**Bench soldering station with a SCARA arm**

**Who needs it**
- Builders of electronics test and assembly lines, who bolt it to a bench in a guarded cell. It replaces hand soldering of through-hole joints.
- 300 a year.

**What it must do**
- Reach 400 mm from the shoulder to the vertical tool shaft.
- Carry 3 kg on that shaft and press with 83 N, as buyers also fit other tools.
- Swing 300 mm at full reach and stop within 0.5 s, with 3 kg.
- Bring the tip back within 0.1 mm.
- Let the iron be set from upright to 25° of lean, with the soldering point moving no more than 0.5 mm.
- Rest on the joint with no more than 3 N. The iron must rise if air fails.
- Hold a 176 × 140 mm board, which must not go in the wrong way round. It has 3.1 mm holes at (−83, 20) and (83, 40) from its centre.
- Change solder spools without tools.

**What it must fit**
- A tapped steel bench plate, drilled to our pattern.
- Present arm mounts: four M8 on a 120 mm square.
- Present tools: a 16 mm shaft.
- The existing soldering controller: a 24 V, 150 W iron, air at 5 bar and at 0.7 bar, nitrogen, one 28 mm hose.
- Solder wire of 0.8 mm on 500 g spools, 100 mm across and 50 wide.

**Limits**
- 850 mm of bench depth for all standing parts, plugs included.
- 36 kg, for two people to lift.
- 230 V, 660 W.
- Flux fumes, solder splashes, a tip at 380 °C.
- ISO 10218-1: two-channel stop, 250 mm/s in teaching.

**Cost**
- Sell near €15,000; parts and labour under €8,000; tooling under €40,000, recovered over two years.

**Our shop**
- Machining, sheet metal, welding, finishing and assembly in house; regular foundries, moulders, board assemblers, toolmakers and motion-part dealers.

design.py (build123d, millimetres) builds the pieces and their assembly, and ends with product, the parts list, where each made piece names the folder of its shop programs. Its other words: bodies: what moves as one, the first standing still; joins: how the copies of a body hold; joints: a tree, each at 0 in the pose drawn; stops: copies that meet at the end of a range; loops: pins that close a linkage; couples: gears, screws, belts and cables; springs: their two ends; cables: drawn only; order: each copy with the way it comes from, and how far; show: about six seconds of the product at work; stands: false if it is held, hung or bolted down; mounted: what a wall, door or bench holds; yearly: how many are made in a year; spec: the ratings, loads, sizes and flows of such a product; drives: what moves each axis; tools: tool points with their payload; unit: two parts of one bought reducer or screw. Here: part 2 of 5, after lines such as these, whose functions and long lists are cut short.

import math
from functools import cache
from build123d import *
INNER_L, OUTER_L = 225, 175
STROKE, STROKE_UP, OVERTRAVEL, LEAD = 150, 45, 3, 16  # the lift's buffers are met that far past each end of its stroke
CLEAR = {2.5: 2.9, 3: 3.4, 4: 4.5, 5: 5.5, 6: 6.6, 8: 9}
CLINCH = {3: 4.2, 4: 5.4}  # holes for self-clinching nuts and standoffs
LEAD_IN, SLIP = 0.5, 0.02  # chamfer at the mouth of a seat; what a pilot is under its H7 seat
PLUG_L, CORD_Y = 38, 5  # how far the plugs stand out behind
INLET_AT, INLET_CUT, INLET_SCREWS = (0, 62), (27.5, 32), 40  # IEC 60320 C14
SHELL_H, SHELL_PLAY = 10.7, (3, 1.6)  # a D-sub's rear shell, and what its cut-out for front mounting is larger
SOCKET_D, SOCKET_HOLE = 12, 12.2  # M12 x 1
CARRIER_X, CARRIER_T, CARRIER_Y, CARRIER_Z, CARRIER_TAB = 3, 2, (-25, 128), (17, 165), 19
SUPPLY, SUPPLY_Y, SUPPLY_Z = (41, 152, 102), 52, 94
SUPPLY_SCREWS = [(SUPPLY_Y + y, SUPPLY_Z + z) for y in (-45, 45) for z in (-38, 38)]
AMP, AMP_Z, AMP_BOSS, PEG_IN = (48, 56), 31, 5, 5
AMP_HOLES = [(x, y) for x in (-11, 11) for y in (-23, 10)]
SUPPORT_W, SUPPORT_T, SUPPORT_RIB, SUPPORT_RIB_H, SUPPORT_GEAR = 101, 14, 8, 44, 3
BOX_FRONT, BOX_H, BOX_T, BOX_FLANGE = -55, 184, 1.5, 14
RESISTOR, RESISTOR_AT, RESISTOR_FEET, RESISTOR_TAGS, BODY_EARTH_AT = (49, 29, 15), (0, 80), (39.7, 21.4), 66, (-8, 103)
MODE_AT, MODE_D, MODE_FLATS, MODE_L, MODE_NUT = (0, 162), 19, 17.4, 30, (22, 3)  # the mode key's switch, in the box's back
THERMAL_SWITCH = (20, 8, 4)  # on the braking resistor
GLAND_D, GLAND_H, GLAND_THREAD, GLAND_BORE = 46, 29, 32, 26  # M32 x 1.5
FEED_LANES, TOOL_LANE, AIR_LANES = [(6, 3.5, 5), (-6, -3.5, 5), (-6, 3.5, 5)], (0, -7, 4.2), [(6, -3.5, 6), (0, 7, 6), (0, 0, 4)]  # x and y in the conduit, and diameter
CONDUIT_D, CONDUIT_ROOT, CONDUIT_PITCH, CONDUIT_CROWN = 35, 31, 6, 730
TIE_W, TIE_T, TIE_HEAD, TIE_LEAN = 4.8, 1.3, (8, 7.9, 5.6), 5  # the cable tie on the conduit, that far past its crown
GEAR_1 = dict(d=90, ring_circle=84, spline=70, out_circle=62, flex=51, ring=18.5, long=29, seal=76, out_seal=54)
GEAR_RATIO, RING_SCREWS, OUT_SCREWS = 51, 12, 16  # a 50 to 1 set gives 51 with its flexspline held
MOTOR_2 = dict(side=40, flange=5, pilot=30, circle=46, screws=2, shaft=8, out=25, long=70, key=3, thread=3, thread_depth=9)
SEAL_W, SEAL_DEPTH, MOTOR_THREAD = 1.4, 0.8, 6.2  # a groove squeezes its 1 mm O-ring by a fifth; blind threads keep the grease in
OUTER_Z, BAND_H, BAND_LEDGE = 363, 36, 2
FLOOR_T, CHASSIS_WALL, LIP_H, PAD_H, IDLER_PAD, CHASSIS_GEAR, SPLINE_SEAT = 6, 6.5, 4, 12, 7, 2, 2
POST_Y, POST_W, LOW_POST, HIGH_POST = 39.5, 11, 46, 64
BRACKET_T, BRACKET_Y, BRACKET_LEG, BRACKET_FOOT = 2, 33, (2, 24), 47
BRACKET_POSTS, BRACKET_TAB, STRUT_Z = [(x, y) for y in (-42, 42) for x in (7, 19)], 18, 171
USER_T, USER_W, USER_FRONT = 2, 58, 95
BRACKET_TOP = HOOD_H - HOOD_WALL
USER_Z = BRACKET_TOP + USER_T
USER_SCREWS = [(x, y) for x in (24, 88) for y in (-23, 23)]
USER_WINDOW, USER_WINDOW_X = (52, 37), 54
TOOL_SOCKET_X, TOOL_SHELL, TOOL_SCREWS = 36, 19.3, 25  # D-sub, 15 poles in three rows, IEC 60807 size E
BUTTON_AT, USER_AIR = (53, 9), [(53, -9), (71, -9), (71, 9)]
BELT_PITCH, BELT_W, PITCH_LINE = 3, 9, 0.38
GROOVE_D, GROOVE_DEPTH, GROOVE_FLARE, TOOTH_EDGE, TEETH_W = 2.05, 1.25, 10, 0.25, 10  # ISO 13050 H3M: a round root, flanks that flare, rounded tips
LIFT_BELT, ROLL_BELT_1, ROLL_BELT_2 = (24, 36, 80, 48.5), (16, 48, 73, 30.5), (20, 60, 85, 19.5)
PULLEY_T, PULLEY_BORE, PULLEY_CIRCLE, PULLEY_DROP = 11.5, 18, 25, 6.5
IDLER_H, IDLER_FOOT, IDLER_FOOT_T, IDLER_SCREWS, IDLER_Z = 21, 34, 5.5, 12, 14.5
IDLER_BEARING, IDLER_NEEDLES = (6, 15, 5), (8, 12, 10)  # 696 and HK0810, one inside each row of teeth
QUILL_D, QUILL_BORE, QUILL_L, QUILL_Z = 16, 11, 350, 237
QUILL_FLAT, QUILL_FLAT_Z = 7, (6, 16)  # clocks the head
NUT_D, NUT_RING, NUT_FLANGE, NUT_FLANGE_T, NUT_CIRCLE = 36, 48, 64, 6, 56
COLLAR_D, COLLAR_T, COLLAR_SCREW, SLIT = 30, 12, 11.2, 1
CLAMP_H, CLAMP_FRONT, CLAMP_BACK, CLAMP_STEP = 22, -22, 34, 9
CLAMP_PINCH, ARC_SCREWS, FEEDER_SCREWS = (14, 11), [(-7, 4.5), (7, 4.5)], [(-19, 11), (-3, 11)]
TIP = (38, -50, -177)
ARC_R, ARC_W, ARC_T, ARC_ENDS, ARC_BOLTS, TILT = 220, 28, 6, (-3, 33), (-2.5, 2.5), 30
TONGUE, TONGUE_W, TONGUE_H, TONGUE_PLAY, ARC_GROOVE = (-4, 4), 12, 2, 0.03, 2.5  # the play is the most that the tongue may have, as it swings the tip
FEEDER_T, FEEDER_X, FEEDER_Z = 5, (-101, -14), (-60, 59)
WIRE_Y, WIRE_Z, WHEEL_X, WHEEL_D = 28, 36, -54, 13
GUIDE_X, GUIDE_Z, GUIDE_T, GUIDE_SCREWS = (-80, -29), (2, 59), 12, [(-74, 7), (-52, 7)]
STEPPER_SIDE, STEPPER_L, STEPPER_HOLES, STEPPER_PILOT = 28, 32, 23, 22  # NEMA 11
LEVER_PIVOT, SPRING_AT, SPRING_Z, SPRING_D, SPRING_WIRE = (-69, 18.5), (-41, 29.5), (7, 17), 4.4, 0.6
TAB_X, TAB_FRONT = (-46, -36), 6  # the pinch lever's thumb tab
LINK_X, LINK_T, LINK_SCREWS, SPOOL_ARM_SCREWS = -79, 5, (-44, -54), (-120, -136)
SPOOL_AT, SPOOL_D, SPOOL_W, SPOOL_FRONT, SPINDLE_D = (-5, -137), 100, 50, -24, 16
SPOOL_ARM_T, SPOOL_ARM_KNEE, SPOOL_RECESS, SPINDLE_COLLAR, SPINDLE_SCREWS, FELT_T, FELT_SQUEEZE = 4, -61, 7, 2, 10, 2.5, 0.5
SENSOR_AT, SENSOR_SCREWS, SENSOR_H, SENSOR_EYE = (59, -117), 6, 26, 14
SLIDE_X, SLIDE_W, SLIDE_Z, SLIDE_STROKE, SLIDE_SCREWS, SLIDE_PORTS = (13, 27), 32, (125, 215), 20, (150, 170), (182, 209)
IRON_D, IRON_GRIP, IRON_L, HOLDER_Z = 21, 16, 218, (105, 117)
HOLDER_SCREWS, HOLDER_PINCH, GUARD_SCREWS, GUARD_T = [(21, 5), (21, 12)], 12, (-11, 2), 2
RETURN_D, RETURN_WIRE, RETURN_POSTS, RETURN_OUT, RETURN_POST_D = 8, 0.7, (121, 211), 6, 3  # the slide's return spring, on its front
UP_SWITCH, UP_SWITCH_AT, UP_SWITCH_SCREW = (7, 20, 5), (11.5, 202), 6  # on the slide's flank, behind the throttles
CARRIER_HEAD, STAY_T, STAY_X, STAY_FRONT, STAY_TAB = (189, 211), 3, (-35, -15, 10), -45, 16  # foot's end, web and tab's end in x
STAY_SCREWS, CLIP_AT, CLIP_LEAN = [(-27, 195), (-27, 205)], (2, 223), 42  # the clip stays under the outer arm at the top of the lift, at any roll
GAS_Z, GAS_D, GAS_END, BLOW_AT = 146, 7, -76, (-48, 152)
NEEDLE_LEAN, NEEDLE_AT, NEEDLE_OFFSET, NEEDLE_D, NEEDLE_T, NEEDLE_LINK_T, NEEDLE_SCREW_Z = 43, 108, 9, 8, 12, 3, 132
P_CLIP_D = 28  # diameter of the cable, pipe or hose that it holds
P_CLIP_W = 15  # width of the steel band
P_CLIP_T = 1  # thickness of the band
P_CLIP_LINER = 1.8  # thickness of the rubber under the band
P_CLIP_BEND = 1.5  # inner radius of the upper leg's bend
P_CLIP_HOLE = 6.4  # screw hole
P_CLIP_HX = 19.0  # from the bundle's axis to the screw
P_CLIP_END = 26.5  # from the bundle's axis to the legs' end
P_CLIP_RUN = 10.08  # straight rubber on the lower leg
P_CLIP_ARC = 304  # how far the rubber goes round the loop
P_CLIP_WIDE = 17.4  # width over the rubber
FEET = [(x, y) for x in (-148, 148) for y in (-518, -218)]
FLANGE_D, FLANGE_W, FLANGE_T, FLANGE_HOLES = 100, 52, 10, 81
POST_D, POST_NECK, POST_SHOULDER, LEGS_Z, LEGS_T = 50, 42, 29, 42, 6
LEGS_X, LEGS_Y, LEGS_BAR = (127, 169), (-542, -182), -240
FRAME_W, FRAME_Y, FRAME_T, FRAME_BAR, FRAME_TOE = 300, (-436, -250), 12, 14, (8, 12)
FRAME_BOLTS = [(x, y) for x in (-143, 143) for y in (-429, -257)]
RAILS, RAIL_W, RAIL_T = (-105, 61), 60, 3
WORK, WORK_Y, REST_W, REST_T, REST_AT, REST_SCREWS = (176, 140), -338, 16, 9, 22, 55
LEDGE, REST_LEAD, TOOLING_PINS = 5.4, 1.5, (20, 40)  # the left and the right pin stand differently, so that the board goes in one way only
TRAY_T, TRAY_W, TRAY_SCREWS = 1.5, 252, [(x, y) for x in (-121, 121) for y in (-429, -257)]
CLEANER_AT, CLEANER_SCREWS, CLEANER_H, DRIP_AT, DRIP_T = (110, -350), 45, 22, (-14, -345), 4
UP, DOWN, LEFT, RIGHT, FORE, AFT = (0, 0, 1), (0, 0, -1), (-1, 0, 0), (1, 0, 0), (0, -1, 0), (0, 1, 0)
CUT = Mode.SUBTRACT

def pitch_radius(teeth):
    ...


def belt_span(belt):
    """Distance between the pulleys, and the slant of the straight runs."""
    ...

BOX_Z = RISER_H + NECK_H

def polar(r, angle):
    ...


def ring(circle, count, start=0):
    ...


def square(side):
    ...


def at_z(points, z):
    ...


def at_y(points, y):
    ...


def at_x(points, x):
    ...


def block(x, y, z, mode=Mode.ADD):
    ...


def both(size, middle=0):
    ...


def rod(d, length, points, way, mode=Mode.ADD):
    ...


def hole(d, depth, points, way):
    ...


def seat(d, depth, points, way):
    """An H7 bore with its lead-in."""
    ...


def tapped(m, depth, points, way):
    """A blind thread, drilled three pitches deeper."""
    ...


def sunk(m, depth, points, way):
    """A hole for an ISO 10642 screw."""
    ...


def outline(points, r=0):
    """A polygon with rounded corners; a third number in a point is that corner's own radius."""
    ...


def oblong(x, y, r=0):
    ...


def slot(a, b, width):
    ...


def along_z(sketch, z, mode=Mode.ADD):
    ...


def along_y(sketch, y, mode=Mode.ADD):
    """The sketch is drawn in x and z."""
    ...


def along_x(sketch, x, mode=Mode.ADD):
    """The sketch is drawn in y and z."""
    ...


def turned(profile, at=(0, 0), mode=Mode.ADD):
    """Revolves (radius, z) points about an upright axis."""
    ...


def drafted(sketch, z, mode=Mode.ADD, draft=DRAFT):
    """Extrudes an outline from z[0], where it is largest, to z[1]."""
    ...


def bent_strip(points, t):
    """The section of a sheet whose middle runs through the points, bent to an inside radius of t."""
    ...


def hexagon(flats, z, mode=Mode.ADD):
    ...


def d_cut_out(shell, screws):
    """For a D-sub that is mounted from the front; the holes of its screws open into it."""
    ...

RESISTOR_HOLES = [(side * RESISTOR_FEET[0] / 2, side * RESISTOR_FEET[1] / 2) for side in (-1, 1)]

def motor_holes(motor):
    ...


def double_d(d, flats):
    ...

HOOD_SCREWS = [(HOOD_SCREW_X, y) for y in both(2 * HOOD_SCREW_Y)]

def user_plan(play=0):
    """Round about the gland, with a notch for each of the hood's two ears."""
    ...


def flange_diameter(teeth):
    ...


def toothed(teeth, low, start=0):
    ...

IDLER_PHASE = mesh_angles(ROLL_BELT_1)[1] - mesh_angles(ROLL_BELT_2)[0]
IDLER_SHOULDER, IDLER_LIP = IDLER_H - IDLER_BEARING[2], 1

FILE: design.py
IDLER_SEAT, NEEDLES_SEAT = IDLER_BEARING[1] - 0.01, IDLER_NEEDLES[1] - 0.04  # tight, as the outer rings turn under load and the thin aluminium hub gives


def make_idler_pulley():
    with BuildPart() as pulley:
        toothed(ROLL_BELT_2[0], 0)
        rod(flange_diameter(ROLL_BELT_1[1]), IDLER_H - 2 * TEETH_W, [(0, 0, TEETH_W)], UP)
        toothed(ROLL_BELT_1[1], IDLER_H - TEETH_W, IDLER_PHASE)
        seat(IDLER_SEAT, IDLER_H - IDLER_SHOULDER, [(0, 0, IDLER_H)], DOWN)
        hole(NEEDLES_SEAT, IDLER_SHOULDER - IDLER_LIP, [(0, 0, IDLER_SHOULDER)], DOWN)  # the cup's rounded end leads it in
        hole(11, IDLER_LIP, [(0, 0, 0)], UP)
    return pulley.part


AXLE_SHOULDER = IDLER_Z + IDLER_SHOULDER - IDLER_PAD
AXLE_L, AXLE_ROOT = AXLE_SHOULDER + IDLER_BEARING[2] - 0.2, 1
AXLE_PROFILE = [(IDLER_FOOT / 2, 0), (IDLER_FOOT / 2, IDLER_FOOT_T), (IDLER_NEEDLES[0] / 2 + AXLE_ROOT, IDLER_FOOT_T), (IDLER_NEEDLES[0] / 2, IDLER_FOOT_T + AXLE_ROOT), (IDLER_NEEDLES[0] / 2, AXLE_SHOULDER),
                (IDLER_BEARING[0] / 2, AXLE_SHOULDER), (IDLER_BEARING[0] / 2, AXLE_L - LEAD_IN), (IDLER_BEARING[0] / 2 - LEAD_IN, AXLE_L)]


def make_idler_axle():
    with BuildPart() as axle:
        turned([(0, 0), *AXLE_PROFILE, (0, AXLE_L)])
        tapped(3, 7, [(0, 0, AXLE_L)], DOWN)
        hole(4, IDLER_FOOT_T, [(0, y, 0) for y in both(2 * IDLER_SCREWS)], UP)
    return axle.part


def make_stop_collar():
    with BuildPart() as collar:
        rod(COLLAR_D, COLLAR_T, [(0, 0, 0)], UP)
        seat(QUILL_D, COLLAR_T, [(0, 0, COLLAR_T)], DOWN)
        block((0, COLLAR_D), both(SLIT), (0, COLLAR_T), CUT)
        hole(3, COLLAR_D, [(COLLAR_SCREW, 0, COLLAR_T / 2)], AFT)
        hole(CLEAR[3], COLLAR_D, [(COLLAR_SCREW, 0, COLLAR_T / 2)], FORE)
        along_y(slot((COLLAR_SCREW, COLLAR_T / 2), (COLLAR_D, COLLAR_T / 2), 6), (-COLLAR_D, -4), CUT)
    return collar.part


STRUT_Y, STRUT_SCREWS = BRACKET_Y - BRACKET_T, [(x, STRUT_Z) for x, _ in BRACKET_POSTS[2:]]


def make_cable_bracket():
    """Carries the user plate and the hood; its gusset stands on one side of the chassis, and its tab on the strut of the other"""
    top, (back, front) = BRACKET_TOP, BRACKET_LEG
    foot, roof = LOW_POST + BRACKET_T / 2, top - BRACKET_T / 2
    with BuildPart() as bracket:
        along_x(bent_strip([(-BRACKET_FOOT, foot), (-BRACKET_Y, foot), (-BRACKET_Y, roof), (BRACKET_Y, roof), (BRACKET_Y, top - BRACKET_TAB)], BRACKET_T), (back, USER_FRONT))
        along_y(outline([(front, 30), (front, 70, 8), (USER_FRONT + 9, 165), (USER_FRONT + 9, 30)]), (-BRACKET_FOOT, 0), CUT)
        block((front, USER_FRONT), (USER_W / 2 + 0.5, BRACKET_FOOT), (LOW_POST, top), CUT)
        hole(GLAND_D - 2, BRACKET_T, [(0, 0, top)], DOWN)
        along_z(oblong(both(USER_WINDOW[0], USER_WINDOW_X), both(USER_WINDOW[1]), 4), (top - BRACKET_T, top), CUT)
        hole(CLINCH[4], BRACKET_T, at_z(USER_SCREWS, top), DOWN)
        hole(CLINCH[3], BRACKET_T, at_z(HOOD_SCREWS, top), DOWN)
        hole(CLEAR[4], BRACKET_T, at_z(BRACKET_POSTS[:2], LOW_POST), UP)
        hole(CLEAR[3], BRACKET_T, at_y(STRUT_SCREWS, BRACKET_Y - BRACKET_T / 2), AFT)
    return bracket.part


def make_bracket_strut():
    """Closes the cable bracket to a portal, clear of the amplifiers"""
    foot = LOW_POST + BRACKET_T / 2
    with BuildPart() as strut:
        along_x(bent_strip([(BRACKET_FOOT, foot), (STRUT_Y, foot), (STRUT_Y, STRUT_Z + 6)], BRACKET_T), BRACKET_LEG)
        hole(CLEAR[4], BRACKET_T, at_z(BRACKET_POSTS[2:], LOW_POST), UP)
        hole(CLINCH[3], BRACKET_T, at_y(STRUT_SCREWS, STRUT_Y - BRACKET_T / 2), AFT)
    return strut.part


def make_user_plate():
    with BuildPart() as plate:
        along_z(user_plan(), (0, USER_T))
        hole(GLAND_THREAD + 0.4, USER_T, [(0, 0, 0)], UP)
        hole(SOCKET_HOLE, USER_T, at_z([BUTTON_AT, *USER_AIR], 0), UP)
        along_z(Location((TOOL_SOCKET_X, 0), 90) * d_cut_out(TOOL_SHELL, TOOL_SCREWS), (0, USER_T), CUT)
        hole(CLEAR[4], USER_T, at_z(USER_SCREWS, 0), UP)
    return plate.part


# Soldering head

def make_head_clamp():
    """A split clamp on the quill, clocked by a set screw on its flat; the arc bolts to its front and the feeder to its back."""
    with BuildPart() as clamp:
        along_z(outline([(-16, -15), (21, -15), (21, 10), (6, 10, 6), (6, CLAMP_BACK), (-26, CLAMP_BACK), (-26, 20), (-16, 10, 6)], 1), (0, CLAMP_H))
        along_z(outline([(-16, -10, 0), (-16, CLAMP_FRONT), (13, CLAMP_FRONT), (13, -15, 4.5), (19, -15, 0), (19, -10, 0)], 1), (0, CLAMP_STEP))
        seat(QUILL_D, CLAMP_H, [(0, 0, CLAMP_H)], DOWN)
        block((0, 30), both(SLIT), (0, CLAMP_H), CUT)
        hole(5, 15, at_y([CLAMP_PINCH], 0), FORE)
        hole(CLEAR[5], 10, at_y([CLAMP_PINCH], 0), AFT)
        hole(10, 20, at_y([CLAMP_PINCH], 10), AFT)
        hole(4, QUILL_D, [(0, 0, sum(QUILL_FLAT_Z) / 2)], LEFT)
        tapped(4, 7, at_y(ARC_SCREWS, CLAMP_FRONT), AFT)
        tapped(4, 9, at_y(FEEDER_SCREWS, CLAMP_BACK), FORE)
    return clamp.part


def on_arc(angle):
    """From the tip as it is drawn in, a point on the arc about the lowered tip, leaning left by that angle."""
    x, z = polar(ARC_R, 90 + angle)
    return x, z - SLIDE_STROKE


def arc_slot(angles, width, tip=(0, 0)):
    with BuildSketch() as shape:
        SlotArc(CenterArc((tip[0], tip[1] - SLIDE_STROKE), ARC_R, 90 + angles[0], angles[1] - angles[0]), width)
    return shape.sketch


ARC_FRONT = CLAMP_FRONT - ARC_T
GROOVE_ENDS, SLOT_ENDS = (TONGUE[0], TONGUE[1] + TILT), (ARC_BOLTS[0], ARC_BOLTS[1] + TILT)


def make_arc_plate():
    """Its groove is centred on the lowered tip, so the soldering point stays put as the iron leans from 90 to 60 degrees; the groove's ends are the stops."""
    with BuildPart() as plate:
        with BuildSketch() as shape:
            add(arc_slot(ARC_ENDS, ARC_W, TIP[::2]))
            add(oblong((-16, 16), (-3, 14), 3))
        along_y(shape.sketch, (ARC_FRONT, CLAMP_FRONT))
        along_y(arc_slot(GROOVE_ENDS, TONGUE_W, TIP[::2]), (ARC_FRONT, ARC_FRONT + ARC_GROOVE), CUT)
        along_y(arc_slot(SLOT_ENDS, CLEAR[6], TIP[::2]), (ARC_FRONT, CLAMP_FRONT), CUT)
        sunk(4, ARC_T, at_y(ARC_SCREWS, ARC_FRONT), AFT)
    return plate.part


SLIDE_MID, SLIDE_BACK = sum(SLIDE_X) / 2, SLIDE_W / 2


def make_slide_carrier():
    """Its tongue runs in the arc's groove."""
    left, right, (low, high) = SLIDE_X[0] - 1, SLIDE_X[1] + 1, CARRIER_HEAD
    with BuildPart() as carrier:
        along_y(outline([(left, 142), (right, 142), (right, high), (STAY_X[0], high), (STAY_X[0], low), (left, low)], 3), (SLIDE_BACK, SLIDE_BACK + ARC_T))
        along_y(arc_slot(TONGUE, TONGUE_W - TONGUE_PLAY), (SLIDE_BACK + ARC_T, SLIDE_BACK + ARC_T + TONGUE_H))
        hole(6, ARC_T + TONGUE_H, at_y([on_arc(a) for a in ARC_BOLTS], SLIDE_BACK), AFT)
        sunk(3, ARC_T, [(SLIDE_MID, SLIDE_BACK + ARC_T, z) for z in SLIDE_SCREWS], FORE)
        hole(4, ARC_T, at_y(STAY_SCREWS, SLIDE_BACK), AFT)
    return carrier.part


def make_hose_stay():
    """Holds the tool hose's end out in front of the iron, and leans with it, so that the iron's lines have room for their loops and take no pull"""
    (left, web, right), foot, tab = STAY_X, SLIDE_BACK - STAY_T / 2, STAY_FRONT + STAY_T / 2
    near, far, (low, high) = foot - 3 * STAY_T, tab + 3 * STAY_T, both(STAY_TAB, CLIP_AT[1])  # just past each bend
    with BuildPart() as stay:
        along_z(bent_strip([(left, foot), (web, foot), (web, tab), (right, tab)], STAY_T), (CARRIER_HEAD[0], high))
        along_x(outline([(SLIDE_BACK, CARRIER_HEAD[0]), (near, CARRIER_HEAD[0]), (far, low), (STAY_FRONT, low), (STAY_FRONT, high), (far, high), (near, CARRIER_HEAD[1]), (SLIDE_BACK, CARRIER_HEAD[1])]),
                (left, right), Mode.INTERSECT)
        hole(CLEAR[4], STAY_T, at_y(STAY_SCREWS, SLIDE_BACK), FORE)
        hole(CLEAR[6], STAY_T, at_y([CLIP_AT], STAY_FRONT), AFT)
    return stay.part


RETURN_L = RETURN_POSTS[1] - RETURN_POSTS[0] - RETURN_POST_D


def make_return_spring():
    with BuildPart() as spring:
        rod(RETURN_D, RETURN_L, [(0, 0, 0)], UP)
        hole(RETURN_D - 2 * RETURN_WIRE, RETURN_L, [(0, 0, 0)], UP)
    return spring.part


def make_iron_holder():
    low, high = HOLDER_Z
    pinch = (HOLDER_PINCH, 0, (low + high) / 2)
    with BuildPart() as holder:
        along_z(oblong((-16, 29), (-13, SLIDE_BACK), 2), HOLDER_Z)
        seat(IRON_GRIP, high - low, [(0, 0, high)], DOWN)
        block((0, 30), both(SLIT), HOLDER_Z, CUT)
        hole(4, SLIDE_BACK, [pinch], AFT)
        hole(CLEAR[4], SLIDE_BACK, [pinch], FORE)
        hole(CLEAR[3], high - low, at_z(HOLDER_SCREWS, low), UP)
        tapped(3, 5, [(x, SLIDE_BACK, pinch[2]) for x in GUARD_SCREWS], FORE)
    return holder.part


def make_spatter_guard():
    """Shields the spool from the iron's heat and from flying solder."""
    with BuildPart() as guard:
        along_y(outline([(-16, 117), (8, 117), (8, 80), (27, 56), (27, 27), (39, 27), (39, 20), (30, 9), (-8, 9), (-8, 56), (-16, 72)], 2), (SLIDE_BACK, SLIDE_BACK + GUARD_T))
        sunk(3, GUARD_T, [(x, SLIDE_BACK + GUARD_T, sum(HOLDER_Z) / 2) for x in GUARD_SCREWS], FORE)
    return guard.part


NEEDLE_WAY = Vector(-math.sin(math.radians(NEEDLE_LEAN)), 0, math.cos(math.radians(NEEDLE_LEAN)))
NEEDLE_SIDE = Vector(NEEDLE_WAY.Z, 0, -NEEDLE_WAY.X)
NEEDLE_PIVOT = NEEDLE_WAY * NEEDLE_AT + NEEDLE_SIDE * NEEDLE_OFFSET


def make_needle_block():
    """Slides and turns on the iron's gas tube; the link takes any of its three threads."""
    x, y = NEEDLE_PIVOT.X, both(NEEDLE_T)
    with BuildPart() as piece:
        along_y(outline([(x - 7, 125), (x + 39, 125), (x + 39, 139), (x + 7, 139, 4), (x + 7, GAS_Z + 9), (x - 7, GAS_Z + 9)], 1), y)
        hole(GAS_D + 0.1, 14, [(x - 7, 0, GAS_Z)], RIGHT)
        hole(4, 9, [(x, 0, GAS_Z)], UP)
        hole(4, NEEDLE_T, [(x + 16 * k, y[0], NEEDLE_SCREW_Z) for k in range(3)], AFT)
    return piece.part


def make_needle_link():
    x, y = NEEDLE_PIVOT.X, (NEEDLE_T / 2, NEEDLE_T / 2 + NEEDLE_LINK_T)
    with BuildPart() as link:
        along_y(slot((x, NEEDLE_PIVOT.Z), (x, NEEDLE_SCREW_Z + 2), 16), y)
        along_y(slot((x, NEEDLE_PIVOT.Z + 14), (x, NEEDLE_SCREW_Z + 2), CLEAR[4]), y, CUT)
        hole(CLEAR[4], NEEDLE_LINK_T, [(x, y[0], NEEDLE_PIVOT.Z)], AFT)
    return link.part


def make_needle_clamp():
    """The needle runs along z."""
    with BuildPart() as clamp:
        along_y(oblong((-9, NEEDLE_OFFSET + 6), both(20), 2), both(NEEDLE_T))
        hole(NEEDLE_D + 0.1, 20, [(0, 0, 10)], DOWN)
        hole(4, 9, [(0, 0, 0)], LEFT)
        hole(4, NEEDLE_T, [(NEEDLE_OFFSET, NEEDLE_T / 2, 0)], FORE)
    return clamp.part


WHEEL_Z, ROLLER_Z = WIRE_Z + WHEEL_D / 2, WIRE_Z - WHEEL_D / 2
STEPPER_SCREWS = [(WHEEL_X + x, WHEEL_Z + z) for x, z in square(STEPPER_HOLES)]
GUIDE_Y = (CLAMP_BACK - GUIDE_T, CLAMP_BACK)
LEVER_Y = (WIRE_Y - 2.5, WIRE_Y + 2.5, CLAMP_BACK - 0.5)


def make_feeder_plate():
    (left, right), (low, high) = FEEDER_X, FEEDER_Z
    with BuildPart() as plate:
        along_y(outline([(left, low), (-58, low), (-58, -12), (right, -12), (right, 0), (6, 0), (6, CLAMP_H), (right, CLAMP_H), (right, high), (left, high)], 3), (CLAMP_BACK, CLAMP_BACK + FEEDER_T))
        for d, points in ((STEPPER_PILOT + 0.2, [(WHEEL_X, WHEEL_Z)]), (CLEAR[2.5], STEPPER_SCREWS), (CLEAR[4], FEEDER_SCREWS), (CLEAR[5], [(left + 7, low + 10), (left + 7, 22)]),
                          (3, GUIDE_SCREWS + [LEVER_PIVOT]), (4, [(LINK_X, z) for z in LINK_SCREWS])):
            hole(d, FEEDER_T, at_y(points, CLAMP_BACK), AFT)
    return plate.part


def make_wire_guide():
    """Frames the two wheels, and leads the wire to and from their nip."""
    left, right = both(WHEEL_D + 2, WHEEL_X)
    with BuildPart() as guide:
        along_y(oblong(GUIDE_X, GUIDE_Z, 2), GUIDE_Y)
        along_y(outline([(-76, 12), (-33, 12), (-33, 25), (right, 25), (right, 51), (left, 51), (left, 25), (-76, 25)], 2.5), GUIDE_Y, CUT)
        hole(CLEAR[2.5], GUIDE_T, at_y(STEPPER_SCREWS, GUIDE_Y[0]), AFT)
        hole(CLEAR[3], GUIDE_T, at_y(GUIDE_SCREWS, GUIDE_Y[0]), AFT)
        hole(2, GUIDE_X[1] - GUIDE_X[0], [(GUIDE_X[0], WIRE_Y, WIRE_Z)], RIGHT)
        tapped(5, 5, [(GUIDE_X[0], WIRE_Y, WIRE_Z)], RIGHT)
        tapped(5, 5, [(GUIDE_X[1], WIRE_Y, WIRE_Z)], LEFT)
        hole(6, 10, [(*SPRING_AT, GUIDE_Z[0])], UP)
    return guide.part


def make_pinch_lever():
    """A thumb on its tab opens the nip"""
    (x, z), (front, step, back) = LEVER_PIVOT, LEVER_Y
    with BuildPart() as lever:
        with BuildSketch() as shape:
            add(bar := oblong((x - 4.5, TAB_X[1]), both(7, z), 2))
            add(slot((WHEEL_X, z + 1.5), (WHEEL_X, ROLLER_Z), 8))
            fillet([v for v in shape.vertices() if abs(v.Y - z - 3.5) < 0.01 and abs(v.X - WHEEL_X) < 5], 3.2)
        along_y(shape.sketch, (step, back))
        along_y(bar, (front, step))
        along_y(oblong(TAB_X, both(7, z), 2), (TAB_FRONT, front))
        hole(4, back - front, [(x, front, z)], AFT)
        hole(3, back - step, [(WHEEL_X, step, ROLLER_Z)], AFT)
        hole(5, SPRING_Z[1] - z + 3.5, [(*SPRING_AT, z - 3.5)], UP)
    return lever.part


def make_pinch_spring():
    with BuildPart() as spring:
        rod(SPRING_D, SPRING_Z[1] - SPRING_Z[0], [(0, 0, 0)], UP)
        hole(SPRING_D - 2 * SPRING_WIRE, SPRING_Z[1], [(0, 0, 0)], UP)
    return spring.part


LINK_Y = (CLAMP_BACK - LINK_T, CLAMP_BACK)
SPOOL_ARM_Y = (SPOOL_FRONT - SPINDLE_COLLAR - SPOOL_ARM_T, SPOOL_FRONT - SPINDLE_COLLAR)
SPOOL_ARM_HOLES = [(x, SPOOL_AT[1]) for x in both(SPINDLE_SCREWS, SPOOL_AT[0])] + [(SENSOR_AT[0], z) for z in both(2 * SENSOR_SCREWS, SENSOR_AT[1])]


def make_spool_link():
    left, right = both(20, LINK_X)
    with BuildPart() as link:
        along_y(outline([(left, -34), (right, -34), (right, -143), (left - 8, -143), (left - 8, -134), (left, -126)], 2), LINK_Y)
        along_y(slot((LINK_X, LINK_SCREWS[0] + 2), (LINK_X, -86), CLEAR[4]), LINK_Y, CUT)
        hole(4, LINK_T, [(LINK_X, LINK_Y[0], z) for z in SPOOL_ARM_SCREWS], AFT)
    return link.part


def make_spool_arm():
    """Reaches round to the spool's front, so that the spool comes off backward; it carries the spindle, and beyond it the wire sensor."""
    foot, middle = LINK_Y[0] - SPOOL_ARM_T / 2, sum(SPOOL_ARM_Y) / 2
    with BuildPart() as arm:
        along_z(bent_strip([(LINK_X - 9, foot), (SPOOL_ARM_KNEE, foot), (SPOOL_ARM_KNEE, middle), (SPOOL_D, middle)], SPOOL_ARM_T), both(SPOOL_D, SPOOL_AT[1]))
        along_y(outline([(LINK_X - 6, -113), (30, -113, 10), (50, -100, 10), (71, -100, 6), (73, -128, 30), (46, -155, 30), (-25, -155, 30), (-48, -142, 10), (LINK_X - 6, -142)], 3), (SPOOL_ARM_Y[0], LINK_Y[0]), Mode.INTERSECT)
        hole(CLEAR[4], SPOOL_ARM_T, [(LINK_X, LINK_Y[0], z) for z in SPOOL_ARM_SCREWS], FORE)
        sunk(3, SPOOL_ARM_T, at_y(SPOOL_ARM_HOLES, SPOOL_ARM_Y[0]), AFT)
    return arm.part


SPINDLE_L = SPINDLE_COLLAR + SPOOL_W - SPOOL_RECESS + FELT_T - FELT_SQUEEZE
SPINDLE_PROFILE = [(11, 0), (11, SPINDLE_COLLAR), (SPINDLE_D / 2, SPINDLE_COLLAR), (SPINDLE_D / 2, SPINDLE_L - 1), (SPINDLE_D / 2 - 1, SPINDLE_L)]


def make_spool_spindle():
    """Stays on the arm; the knob seats on its end and presses the felt on the spool, which so can't overrun"""
    with BuildPart() as spindle:
        turned([(0, 0), *SPINDLE_PROFILE, (0, SPINDLE_L)])
        tapped(3, 8, [(x, 0, 0) for x in both(SPINDLE_SCREWS)], UP)
        tapped(5, 12, [(0, 0, SPINDLE_L)], DOWN)
    return spindle.part


# Fixture

def make_foot_flange():
    with BuildPart() as flange:
        rod(FLANGE_D, FLANGE_T, [(0, 0, 0)], UP)
        block(both(FLANGE_D + 2), both(FLANGE_W), (0, FLANGE_T), Mode.INTERSECT)
        hole(CLEAR[8], FLANGE_T, [(x, 0, 0) for x in both(FLANGE_HOLES)], UP)
        sunk(8, FLANGE_T, [(0, 0, 0)], UP)
    return flange.part


POST_H, POST_STEP = LEGS_Z - FLANGE_T, POST_SHOULDER - FLANGE_T
POST_PROFILE = [(POST_D / 2, 0), (POST_D / 2, POST_STEP - 1), (POST_D / 2 - 1, POST_STEP), (POST_NECK / 2 + 1, POST_STEP), (POST_NECK / 2 + 1, POST_STEP + 5),
                (POST_NECK / 2, POST_STEP + 6), (POST_NECK / 2, POST_H - 0.5), (POST_NECK / 2 - 0.5, POST_H)]


def make_foot_post():
    with BuildPart() as post:
        turned([(0, 0), *POST_PROFILE, (0, POST_H)])
        hole(8, POST_H, [(0, 0, 0)], UP)
    return post.part


def make_leg_frame():
    """Both legs and their back bar; the fixture frame slides in the slots."""
    (inner, outer), (front, back) = LEGS_X, LEGS_Y
    half = [(inner, LEGS_BAR, 8), (inner, front + 12, 10), (inner + 14, front, 14), (outer, front, 2), (outer, back - 26, 12), (outer - 18, back, 12)]
    with BuildPart() as legs:
        along_z(outline(half + [(-x, y, r) for x, y, r in half[::-1]]), (0, LEGS_T))
        hole(CLEAR[8], LEGS_T, at_z(FEET, 0), UP)
        for x, y in FRAME_BOLTS:
            along_z(slot((x, y - 62), (x, y + 8), CLEAR[6]), (0, LEGS_T), CUT)
    return legs.part


RAIL_SCREWS = [(x, y) for x in RAILS for y in (FRAME_Y[0] + FRAME_BAR / 2, FRAME_Y[1] - FRAME_BAR / 2)]


def make_fixture_frame():
    with BuildPart() as frame:
        along_z(oblong(both(FRAME_W), FRAME_Y, 2), (0, FRAME_T))
        for x, y in FRAME_BOLTS[::2]:
            along_z(oblong(both(FRAME_TOE[0], x), (FRAME_Y[0] - FRAME_TOE[1], y), 2), (0, FRAME_T))
        along_z(oblong(both(FRAME_W - 2 * FRAME_BAR - 10), (FRAME_Y[0] + FRAME_BAR, FRAME_Y[1] - FRAME_BAR), 4), (0, FRAME_T), CUT)
        for y in (-1, 1):
            for x in (-1, 1):
                along_z(oblong((x * (FRAME_W / 2 - 11), x * FRAME_W), (FRAME_Y[0] + FRAME_BAR + 2, FRAME_Y[1] - FRAME_BAR - 2), 4), (0, FRAME_T), CUT)
        hole(CLEAR[6], FRAME_T, at_z(FRAME_BOLTS, 0), UP)
        hole(5, FRAME_T, at_z(RAIL_SCREWS, 0), UP)
        hole(4, FRAME_T, at_z(TRAY_SCREWS, 0), UP)
    return frame.part


def make_board_rail():
    with BuildPart() as rail:
        along_z(oblong(both(RAIL_W), FRAME_Y, 1), (0, RAIL_T))
        hole(CLEAR[5], RAIL_T, [(0, y, 0) for _, y in RAIL_SCREWS[:2]], UP)
        hole(3, RAIL_T, [(x, WORK_Y + y, 0) for x in both(2 * REST_AT) for y in both(2 * REST_SCREWS)], UP)
        hole(3.2, RAIL_T, [(x, RAIL_SCREWS[0][1], 0) for x in both(2 * REST_AT - 4)], UP)
    return rail.part


REST_PINS = [(0, -TOOLING_PINS[0]), (0, TOOLING_PINS[1])]  # the left rest is turned round, and has its pin in the first


def rebate_plan(more=0):
    return oblong((-REST_W - more, WORK[0] / 2 - RAILS[1] - REST_AT + 0.2 + more), both(WORK[1] + 0.4 + 2 * more), 2.5 + more)


def make_board_rest():
    """The board's edge slides down the chamfer into the rebate, and there onto a tooling pin."""
    with BuildPart() as rest:
        along_z(oblong(both(REST_W), both(WORK[1] + 12), 2), (0, REST_T))
        along_z(rebate_plan(), (LEDGE, REST_T), CUT)
        drafted(rebate_plan(REST_LEAD), (REST_T, REST_T - REST_LEAD), CUT, 45)
        sunk(3, REST_T, [(0, y, LEDGE) for y in both(2 * REST_SCREWS)], DOWN)
        hole(2.95, LEDGE, at_z(REST_PINS, 0), UP)
    return rest.part


DRIP_SCREWS = [(DRIP_AT[0], DRIP_AT[1] + y) for y in both(100)]

CLEANER_HOLES = [(CLEANER_AT[0], CLEANER_AT[1] + y) for y in both(2 * CLEANER_SCREWS)]


def make_tray():
    with BuildPart() as tray:
        along_z(oblong(both(TRAY_W), FRAME_Y, 4), (0, TRAY_T))
        hole(CLEAR[4], TRAY_T, at_z(TRAY_SCREWS + CLEANER_HOLES + DRIP_SCREWS, 0), UP)
    return tray.part


def make_drip_plate():
    """Catches the solder that falls through the board."""
    with BuildPart() as plate:
        along_z(oblong(both(96), both(150), 4), (0, DRIP_T))
        hole(4, DRIP_T, [(0, y - DRIP_AT[1], 0) for _, y in DRIP_SCREWS], UP)
    return plate.part


# Bought parts

def shank(m, length, head, key, deep):
    """A screw from its head's (radius, z) points, with a hexagon socket."""
    with BuildPart() as screw:
        turned([(0, -length), (m / 2 - 0.1 * m, -length), (m / 2, 0.1 * m - length), *head, (0, head[-1][1])])
        hexagon(key, (head[-1][1] - deep, head[-1][1]), CUT)
    return screw.part


@cache
def cap_screw(m, length):
    r, key = {2.5: (2.25, 2), 3: (2.75, 2.5), 4: (3.5, 3), 5: (4.25, 4), 6: (5, 5), 8: (6.5, 6)}[m]
    return shank(m, length, [(m / 2, 0), (r, 0), (r, 0.9 * m), (r - 0.1 * m, m)], key, 0.55 * m)


def hex_bolt(m, length, flats, high):
    with BuildPart() as bolt:
        turned([(0, -length), (0.4 * m, -length), (m / 2, 0.1 * m - length), (m / 2, 0), (0, 0)])
        hexagon(flats, (0, high))
    return bolt.part


@cache
def button_screw(m, length):
    r, key = {3: (2.85, 2), 4: (3.8, 2.5), 5: (4.75, 3), 6: (5.25, 4), 8: (7, 5)}[m]
    return shank(m, length, [(m / 2, 0), (r, 0), (r, 0.1 * m), (0.78 * r, 0.38 * m), (0.5 * r, 0.55 * m)], key, 0.35 * m)


@cache
def sunk_screw(m, length):
    return shank(m, length, [(m / 2, -0.62 * m), (1.12 * m, 0)], {3: 2, 4: 2.5, 8: 5}[m], 0.4 * m)


@cache
def set_screw(m, length):
    return shank(m, length, [(m / 2, 0)], m / 2, 0.4 * length)


@cache
def sleeve(outside, bore, length):
    """Washers, dowels, standoffs and bearing rings."""
    with BuildPart() as part:
        rod(outside, length, [(0, 0, 0)], UP)
        if bore:
            hole(bore, length, [(0, 0, 0)], UP)
    return part.part


@cache
def nut(m, flats, high):
    with BuildPart() as part:
        hexagon(flats, (0, high))
        hole(m, high, [(0, 0, 0)], UP)
    return part.part


@cache
def clinch_nut(m):
    r, high = {3: (3.15, 1.5), 4: (3.95, 2)}[m]
    return revolved([(m / 2, -0.9), (CLINCH[m] / 2, -0.9), (CLINCH[m] / 2, 0), (r, 0), (r, high), (m / 2, high)])


def o_ring(bore):
    with BuildPart() as part:
        Torus(bore / 2 + 0.5, 0.5)
    return part.part


def revolved(profile, flats=0, z=None):
    """A round part, with a hexagon over z if it has one."""
    with BuildPart() as part:
        turned(profile)
        if flats:
            with BuildSketch() as band:
                RegularPolygon(flats / 2, 6, major_radius=False)
                Circle(flats / 2 - 1.5, mode=CUT)
            along_z(band.sketch, z)
    return part.part


SEAL_GROOVE = [(-0.2, 0), (SEAL_W - 0.2, 0), (SEAL_W - 0.2, SEAL_DEPTH), (-0.2, SEAL_DEPTH)]


def flexspline(gear):
    r, flex = gear["d"] / 2, gear["flex"] / 2
    with BuildPart() as part:
        turned([(r - SLIP / 2, 0), (r - SLIP / 2, -3), (r - 9, -3), (r - 9, -1.8), (flex, -1.8), (flex, 0.5 - gear["long"]), (flex - 0.6, 0.5 - gear["long"]), (flex - 0.6, -1.2), (r - 9, -1.2), (r - 9, 0)])
        turned([(gear["seal"] / 2 + x, -z) for x, z in SEAL_GROOVE], mode=CUT)
        hole(3.5, 3, at_z(ring(gear["ring_circle"], RING_SCREWS), 0), DOWN)
    return part.part


def race(gear, gap):
    """The crossed rollers' square track."""
    r, z = gear["d"] / 2 - 9, -(gear["ring"] + 3) / 2
    return [(r + gap, z + 3), (r + 3 + gap, z), (r + gap, z - 3)]


def gear_outer_ring(gear):
    r = gear["d"] / 2
    with BuildPart() as part:
        turned([(r - SLIP / 2, -3), (r - 8.9, -3), *race(gear, 0.1), (r - 8.9, -gear["ring"]), (r - SLIP / 2, -gear["ring"])])
        hole(3.5, gear["ring"], at_z(ring(gear["ring_circle"], RING_SCREWS), 0), DOWN)
    return part.part


def gear_inner_ring(gear):
    r, low = gear["d"] / 2 - 9, -gear["ring"] - 1.5
    with BuildPart() as part:
        turned([(gear["flex"] / 2 + 1.5, -4), (r, -4), *race(gear, 0), (r, low), (gear["flex"] / 2 + 1.5, low)])
        hole(3, 10, at_z(ring(gear["out_circle"], OUT_SCREWS), low), UP)
    return part.part


def circular_spline(gear):
    r, flex, top, low = (gear["spline"] - SLIP) / 2, gear["flex"] / 2 + 0.05, -gear["ring"] - 1.5, -gear["long"]
    with BuildPart() as part:
        turned([(flex, top), (r, top), (r, low + LEAD_IN), (r - LEAD_IN, low), (flex, low)])
        turned([(gear["out_seal"] / 2 + x, low + z) for x, z in SEAL_GROOVE], mode=CUT)
        hole(3.5, top - low, at_z(ring(gear["out_circle"], OUT_SCREWS), low), UP)
    return part.part


def shaft_end(gear, motor):
    """How far below the gear's face the motor's shaft ends."""
    return motor["out"] - (SUPPORT_T - SUPPORT_GEAR if gear is GEAR_1 else PAD_H - CHASSIS_GEAR)


def wave_generator(gear, motor):
    r, hub, low, end = gear["flex"] / 2 - 0.65, motor["shaft"] / 2 + 5, 1 - gear["long"], -shaft_end(gear, motor)
    with BuildPart() as part:
        turned([(0, -1), (hub, -1), (hub, low + 7), (r, low + 7), (r, low), (0, low)])
        seat(motor["shaft"], -end - 1, [(0, 0, -1)], DOWN)
        block((0, motor["shaft"] / 2 + motor["key"] / 2), both(motor["key"] + 0.04), (end, 0), CUT)  # DIN 6885: a D10 keyway on the motor's h9 key
        hole(CLEAR[motor["thread"]], gear["long"], [(0, 0, 0)], DOWN)
        hole(8, end - 5 - low, [(0, 0, low)], UP)
    return part.part


def motor_section(side):
    return outline([(x * a, y * b) for x, y, flip in ((1, 1, 1), (-1, 1, -1), (-1, -1, 1), (1, -1, -1)) for a, b in ((side / 2, side / 2 - 0.2 * side), (side / 2 - 0.2 * side, side / 2))[::flip]], 1)


def amp_screws(motor):
    return [(x, motor["side"] / 2 + AMP_BOSS, AMP_Z + z) for x, z in AMP_HOLES]


def motor_case(motor):
    """The flange's face lies on z = 0 and the shaft points down; four bosses take the amplifier."""
    side = motor["side"]
    with BuildPart() as case:
        along_z(oblong(both(side), both(side), 3), (0, motor["flange"]))
        along_z(motor_section(side), (motor["flange"], motor["long"]))
        hole(8, motor["long"], at_z(ring(motor["circle"], 4, 45), motor["flange"]), UP)
        rod(motor["pilot"] - SLIP, 2.5, [(0, 0, 0)], DOWN)
        rod(6, AMP_BOSS + 1, amp_screws(motor), FORE)
        hole(3, 7, amp_screws(motor), FORE)
        hole(CLEAR[4], motor["flange"], at_z(motor_holes(motor), 0), UP)
        hole(motor["shaft"] + 0.05, motor["long"] + 3, [(0, 0, -3)], UP)
        hole(side / 2 + 0.6, motor["long"] - 23.8, [(0, 0, 11.9)], UP)
    return case.part


def motor_rotor(motor, keyed, brake=0):
    d, out = motor["shaft"], motor["out"]
    with BuildPart() as rotor:
        turned([(0, -out), (d / 2 - LEAD_IN, -out), (d / 2 - SLIP / 2, LEAD_IN - out), (d / 2 - SLIP / 2, motor["long"] + brake + 8), (0, motor["long"] + brake + 8)])
        rod(motor["side"] / 2, motor["long"] - 24, [(0, 0, 12)], UP)
        if keyed:
            block((0, d / 2 + 0.4 * motor["key"]), both(motor["key"]), (1 - out, -6))
            hole(motor["thread"], motor["thread_depth"], [(0, 0, -out)], UP)
        else:
            block((d / 2 - 0.5, d), both(d), (-out, -4), CUT)
    return rotor.part


def motor_cap(motor, length, bore):
    """The encoder, or the brake under it."""
    with BuildPart() as cap:
        along_z(motor_section(motor["side"]), (0, length))
        hole(8, length, at_z(ring(motor["circle"], 4, 45), 0), UP)
        hole(motor["shaft"] + 0.4, bore, [(0, 0, 0)], UP)
    return cap.part


def motor_pulley(teeth, start):
    """Hub uppermost, with two flanges; its set screw bears on the shaft's flat."""
    with BuildPart() as pulley:
        rod(17, 7, [(0, 0, 0)], DOWN)
        toothed(teeth, -18, start)
        rod(flange_diameter(teeth), 1, [(0, 0, -7), (0, 0, -18)], DOWN)
        hole(MOTOR_2["shaft"], 19, [(0, 0, 0)], DOWN)
        hole(4, 9, [(0, 0, -3.5)], RIGHT)
    return pulley.part


def timing_belt(belt):
    """The small pulley is at the origin, the large one along x."""
    (span, slant), small, large = belt_span(belt), pitch_radius(belt[0]), pitch_radius(belt[1])
    run, start, wrap = span * math.cos(slant), math.pi / 2 + slant, large * (math.pi + 2 * slant)

    def point(s, h):
        s %= belt[2] * BELT_PITCH
        if s < run:
            return (small + h) * math.cos(start) + s * math.cos(slant), (small + h) * math.sin(start) + s * math.sin(slant)
        if s < run + wrap:
            return span + (large + h) * math.cos(start - (s - run) / large), (large + h) * math.sin(start - (s - run) / large)
        if s < 2 * run + wrap:
            x, y = point(2 * run + wrap - s, h)
            return x, -y
        return (small + h) * math.cos(start + (s - 2 * run - wrap) / small), -(small + h) * math.sin(start + (s - 2 * run - wrap) / small)

    tooth = [(-0.85, 0), (-0.5, 1.05), (0.5, 1.05), (0.85, 0)]
    marks = [0, run, run + wrap / 2, run + wrap, 2 * run + wrap, run + wrap / 2 + belt[2] * BELT_PITCH / 2]
    a, b, c, d, e, f = [point(s, 0.8) for s in marks]
    with BuildPart() as part:
        with BuildSketch() as loop:
            with BuildLine():
                Line(a, b), ThreePointArc(b, c, d), Line(d, e), ThreePointArc(e, f, a)
            make_face()
            Polygon(*[point(k * BELT_PITCH + u, -PITCH_LINE - h) for k in range(belt[2]) for u, h in tooth][::-1], align=None, mode=CUT)
        along_z(loop.sketch, both(BELT_W))
    return part.part


def quill():
    """A helical ball track, which runs out at the top, two straight ones from end to end, and the flat for the tool."""
    r = QUILL_D / 2 - SLIP / 2
    with BuildPart() as shaft:
        turned([(QUILL_BORE / 2, 0), (r - LEAD_IN, 0), (r, LEAD_IN), (r, QUILL_L - LEAD_IN), (r - LEAD_IN, QUILL_L), (QUILL_BORE / 2, QUILL_L)])
        for x in both(2 * r + 0.6):
            block(both(2.6, x), both(2.4), (0, QUILL_L), CUT)
        block(both(QUILL_D), (-QUILL_D, -QUILL_FLAT), QUILL_FLAT_Z, CUT)
        track = Plane.XZ * outline([(r - 0.8, -0.6), (r + 0.5, -1.9), (r + 0.5, 1.9), (r - 0.8, 0.6)])
        turn = Solid.sweep(track.face(), Wire(Helix(LEAD, LEAD, r, mode=Mode.PRIVATE).edges()), is_frenet=True)
        for k in range(3, QUILL_L // LEAD + 2):
            add(Pos(0, 0, k * LEAD) * turn, mode=CUT)
    return shaft.part


def ball_nut(z, face, way, keyed):
    """The turning part of a nut; its pulley goes on at face, which looks along way."""
    middle = face - way * 14
    with BuildPart() as part:
        rod(NUT_D, z[1] - z[0], [(0, 0, z[0])], UP)
        turned([(NUT_D / 2 - 1, middle - 4), (NUT_D / 2 + 3, middle), (NUT_D / 2 - 1, middle + 4)])
        rod(PULLEY_BORE - SLIP, 2, [(0, 0, face)], (0, 0, way))
        hole(QUILL_D + 0.04, 100, [(0, 0, z[0] - 5)], UP)
        hole(3, 7, at_z(ring(PULLEY_CIRCLE, 6), face), (0, 0, -way))
        if keyed:
            for x in both(QUILL_D + 0.16):
                block(both(2, x), both(2.36), z)
    return part.part


def nut_housing(z, flange, middle):
    r = NUT_D / 2 + 0.05
    with BuildPart() as part:
        turned([(r, z[0]), (NUT_RING / 2 - SLIP / 2, z[0]), (NUT_RING / 2 - SLIP / 2, z[1]), (r, z[1]), (r, middle + 3), (r + 3, middle), (r, middle - 3)])
        turned([(r + 4, flange), (NUT_FLANGE / 2, flange), (NUT_FLANGE / 2, flange + NUT_FLANGE_T), (r + 4, flange + NUT_FLANGE_T)])
        hole(CLEAR[4], NUT_FLANGE_T, at_z(ring(NUT_CIRCLE, 6), flange), UP)
    return part.part


def gland_base():
    r, bore = GLAND_THREAD / 2, GLAND_BORE / 2
    return revolved([(bore, -8), (r, -8), (r, 0), (20, 0), (20, 6), (17, 6), (17, 8), (18, 8), (18, 10), (bore, 10)], 41, (0, 6))


def harness_grommet():
    """Grips each line, so that the twist stays in the conduit and no pull reaches a plug"""
    with BuildPart() as grommet:
        rod(GLAND_BORE + 1.6, 10, [(0, 0, -5)], UP)
        for x, y, d in (*FEED_LANES, TOOL_LANE, *AIR_LANES):
            hole(d, 10, [(x, y, -5)], UP)
    return grommet.part


def gland_swivel():
    r = CONDUIT_D / 2
    return revolved([(17.1, 6.1), (GLAND_D / 2, 6.1), (GLAND_D / 2, GLAND_H - 2), (GLAND_D / 2 - 2, GLAND_H), (r, GLAND_H), (r, 12), (GLAND_BORE / 2, 12), (GLAND_BORE / 2, 10.1), (18.1, 10.1), (18.1, 7.9), (17.1, 7.9)])


CONDUIT_ENDS = (BOX_Z + BOX_H + 12, OUTER_Z + USER_Z + 12)
CONDUIT_SPRING = CONDUIT_CROWN - INNER_L / 2  # where its arch begins


def conduit():
    """Corrugated, in one arch from the shoulder's axis to the elbow's."""
    r, rise = INNER_L / 2, [CONDUIT_SPRING - z for z in CONDUIT_ENDS]
    long = sum(rise) + math.pi * r

    def circle(s, d):
        angle = min(max((s - rise[0]) / r, 0), math.pi)
        beyond = s - rise[0] - angle * r
        way = Vector(math.sin(angle), 0, math.cos(angle))
        return Wire.make_circle(d / 2, Plane(Vector(r - r * math.cos(angle), 0, CONDUIT_SPRING + r * math.sin(angle)) + way * beyond, x_dir=(0, 1, 0), z_dir=way))

    ribs = [circle(18 + (k + at) * CONDUIT_PITCH, d) for k in range(int((long - 36) / CONDUIT_PITCH)) for at, d in ((0, CONDUIT_D), (0.3, CONDUIT_ROOT), (0.6, CONDUIT_D))]
    with BuildPart() as hose:
        add(Solid.make_loft([circle(0, CONDUIT_D), *ribs, circle(long, CONDUIT_D)], ruled=True))
        add(Solid.make_loft([circle(s, CONDUIT_ROOT - 2) for s in (-1, *[rise[0] + k * math.pi * r / 24 for k in range(25)], long + 1)], ruled=True), mode=CUT)
    return hose.part


def cable_tie():
    """Drawn closed round the conduit, its tail cut flush with the head."""
    with BuildPart() as tie:
        rod(CONDUIT_D + 2 * TIE_T, TIE_W, [(0, 0, -TIE_W / 2)], UP)
        block(both(TIE_HEAD[0]), both(TIE_HEAD[2], -(CONDUIT_D + TIE_T + TIE_HEAD[2]) / 2), both(TIE_HEAD[1]))
        hole(CONDUIT_D, TIE_W, [(0, 0, -TIE_W / 2)], UP)
    return tie.part


def panel_socket():
    return revolved([(0, -13), (5, -13), (5, -9), (6, -9), (6, 0), (6.5, 0), (6.5, 3), (6, 3), (6, 11), (4.2, 11), (4.2, 4), (0, 4)], 14, (0, 3))


@cache
def air_bulkhead(tube):
    r = tube / 2
    return revolved([(r, -15), (r + 2, -15), (r + 2, -12), (6, -12), (6, 0), (6.5, 0), (6.5, 8), (r + 1.5, 8), (r + 1.5, 10), (r + 3, 10), (r + 3, 12), (r, 12)], 14, (0, 4))


def dust_cap():
    return revolved([(6.4, 4), (8, 4), (8, 18), (4, 24), (0, 24), (0, 21), (6.4, 15)])


def tube_fitting():
    return revolved([(1, -3.5), (2.5, -3.5), (2.5, 0), (4, 0), (4, 11), (3, 11), (3, 12), (4, 12), (4, 13), (2, 13), (2, 3), (1, 3)], 8.5, (0, 3))


def elbow_fitting(m, d, knob, lean):
    """Its swivelling port leans from the thread's axis toward +y."""
    way = (0, math.sin(math.radians(lean)), math.cos(math.radians(lean)))
    with BuildPart() as part:
        turned([(0, -3.5), (m / 2, -3.5), (m / 2, 0), (d / 2, 0), (d / 2, 13), *([(1.5, 13), (1.5, 18), (3.5, 18), (3.5, 24), (0, 24)] if knob else [(0, 13)])])
        rod(d - 0.5, 1.6 * d, [(0, 0, 7.5)], way)
        hole(d / 2, d, [Vector(0, 0, 7.5) + Vector(way) * 1.6 * d], -Vector(way))
    return part.part


def round_plug():
    return revolved([(0, 11), (6, 11), (6, 4), (7.5, 4), (7.5, 15), (6.5, 15), (6.5, 28), (3.5, PLUG_L), (0, PLUG_L)])


def d_shell(shell, grip=0):
    x, y = shell / 2 - 1.2, 4 - grip
    return outline([(-x, y), (x, y), (x - 1.4, -y), (1.4 - x, -y)], 2)


def d_socket(shell, screws):
    with BuildPart() as socket:
        along_z(oblong(both(screws + 6), both(12.5), 1), (0, 1))
        along_z(oblong(both(shell), both(SHELL_H), 2), (-8, 0))
        along_z(d_shell(shell), (1, 7))
        hole(3.1, 1, [(x, 0, 0) for x in both(screws)], UP)
    return socket.part


def d_plug(shell):
    with BuildPart() as plug:
        along_y(outline([(-34, 3), (34, 3), (34, 16), (9, PLUG_L - 6), (-9, PLUG_L - 6), (-34, 16)], 1.5), both(14))
        rod(8, 6, [(0, 0, PLUG_L - 6)], UP)
        along_z(d_shell(shell, SLIP), (3, 7), CUT)
    return plug.part


def inlet_mouth(grip=0):
    x, top = 12 + grip, 13
    return outline([(-x, -3), (x, -3), (x, top - 4), (x - 4, top), (4 - x, top), (-x, top - 4)])


def inlet_pins(mode):
    for x, y in ((-7, 3), (7, 3), (0, 7)):
        block(both(2, x), both(4, y), (-13, 0), mode)


def mains_inlet():
    with BuildPart() as inlet:
        along_z(outline([(-25, -5), (-15, -18), (15, -18), (25, -5), (25, 5), (15, 18), (-15, 18), (-25, 5)], 2), (0, 3))
        along_z(oblong(both(INLET_CUT[0] - 0.5), both(INLET_CUT[1] - 0.5), 2), (-24, 0))
        along_z(inlet_mouth(), (-13, 3), CUT)
        inlet_pins(Mode.ADD)
        hole(CLEAR[3], 3, [(x, 0, 0) for x in both(INLET_SCREWS)], UP)
    return inlet.part


def mains_plug():
    with BuildPart() as plug:
        along_z(inlet_mouth(SLIP), (-13, 3.5))
        along_z(oblong(both(26), both(18, CORD_Y), 4), (3.5, PLUG_L - 12))
        turned([(0, PLUG_L - 12), (7, PLUG_L - 12), (4.5, PLUG_L), (0, PLUG_L)], (0, CORD_Y))
        inlet_pins(CUT)
    return plug.part


def power_supply():
    with BuildPart() as supply:
        block((CARRIER_X - SUPPLY[0], CARRIER_X), both(SUPPLY[1], SUPPLY_Y), both(SUPPLY[2], SUPPLY_Z))
        for k in range(-4, 5):
            block(both(4, CARRIER_X - SUPPLY[0]), both(SUPPLY[1] - 30, SUPPLY_Y), both(4, SUPPLY_Z + 10 * k), CUT)
        hole(3, 6, at_x(SUPPLY_SCREWS, CARRIER_X), LEFT)
    return supply.part


def earth_tag():
    with BuildPart() as tag:
        along_z(slot((0, 0), (-8, 0), 8), (0, 0.8))
        rod(5, 9, [(-7, 0, 2.5)], LEFT)
        hole(4.3, 1, [(0, 0, 0)], UP)
    return tag.part


def braking_resistor():
    long, wide, high = RESISTOR
    with BuildPart() as resistor:
        block(both(long), both(14.2), (0, high))
        for x, y in RESISTOR_HOLES:
            along_z(oblong(both(9, x), sorted((0, math.copysign(wide / 2, y))), 2), (0, 2))
        rod(3, RESISTOR_TAGS + 4, [(-RESISTOR_TAGS / 2 - 2, 0, high / 2)], RIGHT)
        hole(3.2, 2, at_z(RESISTOR_HOLES, 0), UP)
    return resistor.part


def thermal_switch():
    long, wide, high = THERMAL_SWITCH
    with BuildPart() as switch:
        along_z(oblong(both(long), both(wide), 1), (0, high))
    return switch.part


def mode_switch():
    """Its flats keep it from turning in the sheet; the key is out"""
    with BuildPart() as switch:
        along_z(double_d(MODE_D, MODE_FLATS), (-12, 0))
        rod(MODE_FLATS - 1, MODE_L, [(0, 0, 0)], DOWN)
        turned([(0, 0), (11, 0), (11, 1.5), (9, 3.5), (0, 3.5)])
        block(both(2), both(8), (-10, 3.5), CUT)
    return switch.part


def make_p_clip_band():
    r, b = P_CLIP_D / 2 + P_CLIP_LINER + P_CLIP_T / 2, P_CLIP_BEND + P_CLIP_T / 2  # to the middle of the band: the loop, the upper leg's bend
    zl, zu = r + P_CLIP_T / 2, 1.5 * P_CLIP_T + 0.2
    fall = math.asin((zl - zu - b) / (r + b))
    xb = (r + b) * math.cos(fall)
    deg = math.degrees(fall)
    with BuildPart() as band:
        with BuildLine(Plane.XZ) as path:
            Line((P_CLIP_END, P_CLIP_T / 2), (0, P_CLIP_T / 2))
            CenterArc((0, zl), r, -90, -270 - deg)
            CenterArc((xb, zu + b), b, 180 - deg, 90 + deg)
            Line((xb, zu), (P_CLIP_END, zu))
        with BuildSketch(Plane(origin=(P_CLIP_END, 0, P_CLIP_T / 2), x_dir=(0, 1, 0), z_dir=(-1, 0, 0))):
            Rectangle(P_CLIP_W, P_CLIP_T)
        sweep(path=path.line)
        with Locations((P_CLIP_HX, 0)):
            Cylinder(P_CLIP_HOLE / 2, 10, mode=Mode.SUBTRACT)
        fillet(band.edges().filter_by(Axis.Z).group_by(Axis.X)[-1], 0.4 * P_CLIP_W)  # the legs' rounded ends
    return band.part


def make_p_clip_liner():
    r = P_CLIP_D / 2 + P_CLIP_LINER  # the band's inside
    zl = r + P_CLIP_T
    with BuildPart() as liner:
        with BuildSketch(Plane.YZ) as channel:  # a channel that grips the band's edges
            with Locations((0, (P_CLIP_T + P_CLIP_LINER - 0.8) / 2)):
                Rectangle(P_CLIP_WIDE, P_CLIP_T + P_CLIP_LINER + 0.8)
            with Locations((0, P_CLIP_T / 2)):
                Rectangle(P_CLIP_W + 0.1, P_CLIP_T + 0.1, mode=Mode.SUBTRACT)
            with Locations((0, -0.5)):
                Rectangle(P_CLIP_W - 4, 1.2, mode=Mode.SUBTRACT)
        extrude(amount=P_CLIP_RUN)
        revolve(channel.sketch, axis=Axis((0, 0, zl), (0, 1, 0)), revolution_arc=P_CLIP_ARC)
        split(bisect_by=Plane.XY)  # the screw presses the lips flat on the face below
    return liner.part


SLIDE_RODS = [(SLIDE_MID, y) for y in both(12)]
POST_THREADS = [(SLIDE_MID, -SLIDE_BACK, z) for z in RETURN_POSTS]
SWITCH_THREAD = (SLIDE_X[1], UP_SWITCH_AT[0], UP_SWITCH_AT[1] - UP_SWITCH_SCREW)


def slide_body():
    with BuildPart() as body:
        along_z(oblong(SLIDE_X, both(SLIDE_W), 1), SLIDE_Z)
        hole(6.04, 60, at_z(SLIDE_RODS, SLIDE_Z[0]), UP)
        hole(8.04, SLIDE_STROKE + 6, at_z(SLIDE_RODS, SLIDE_Z[1] - 8), DOWN)
        hole(3, 5.5, [(SLIDE_MID, SLIDE_BACK, z) for z in SLIDE_SCREWS], FORE)
        hole(5, 4.5, [(SLIDE_X[1], 0, z) for z in SLIDE_PORTS], LEFT)
        hole(3, 5, POST_THREADS[1:], AFT)
        hole(3, 4.5, [SWITCH_THREAD], LEFT)
    return body.part


def slide_rods():
    with BuildPart() as rods:
        along_z(oblong(SLIDE_X, both(SLIDE_W), 1), (HOLDER_Z[1], SLIDE_Z[0] - 0.5))
        rod(6, SLIDE_Z[1] - SLIDE_Z[0] - 8, at_z(SLIDE_RODS, SLIDE_Z[0] - 1), UP)
        rod(8, 6, at_z(SLIDE_RODS, SLIDE_Z[1] - 8), DOWN)
        hole(3, 6, at_z(HOLDER_SCREWS, HOLDER_Z[1]), UP)
        hole(3, 5, POST_THREADS[:1], AFT)
    return rods.part


def spring_post():
    """The spring's hook goes through its cross hole."""
    with BuildPart() as post:
        rod(3, 4, [(0, 0, 0)], DOWN)
        hexagon(5.5, (0, 1.5))
        rod(RETURN_POST_D, RETURN_OUT + RETURN_D / 2, [(0, 0, 0)], UP)
        hole(1.2, RETURN_POST_D, [(-RETURN_POST_D / 2, 0, RETURN_OUT)], RIGHT)
    return post.part
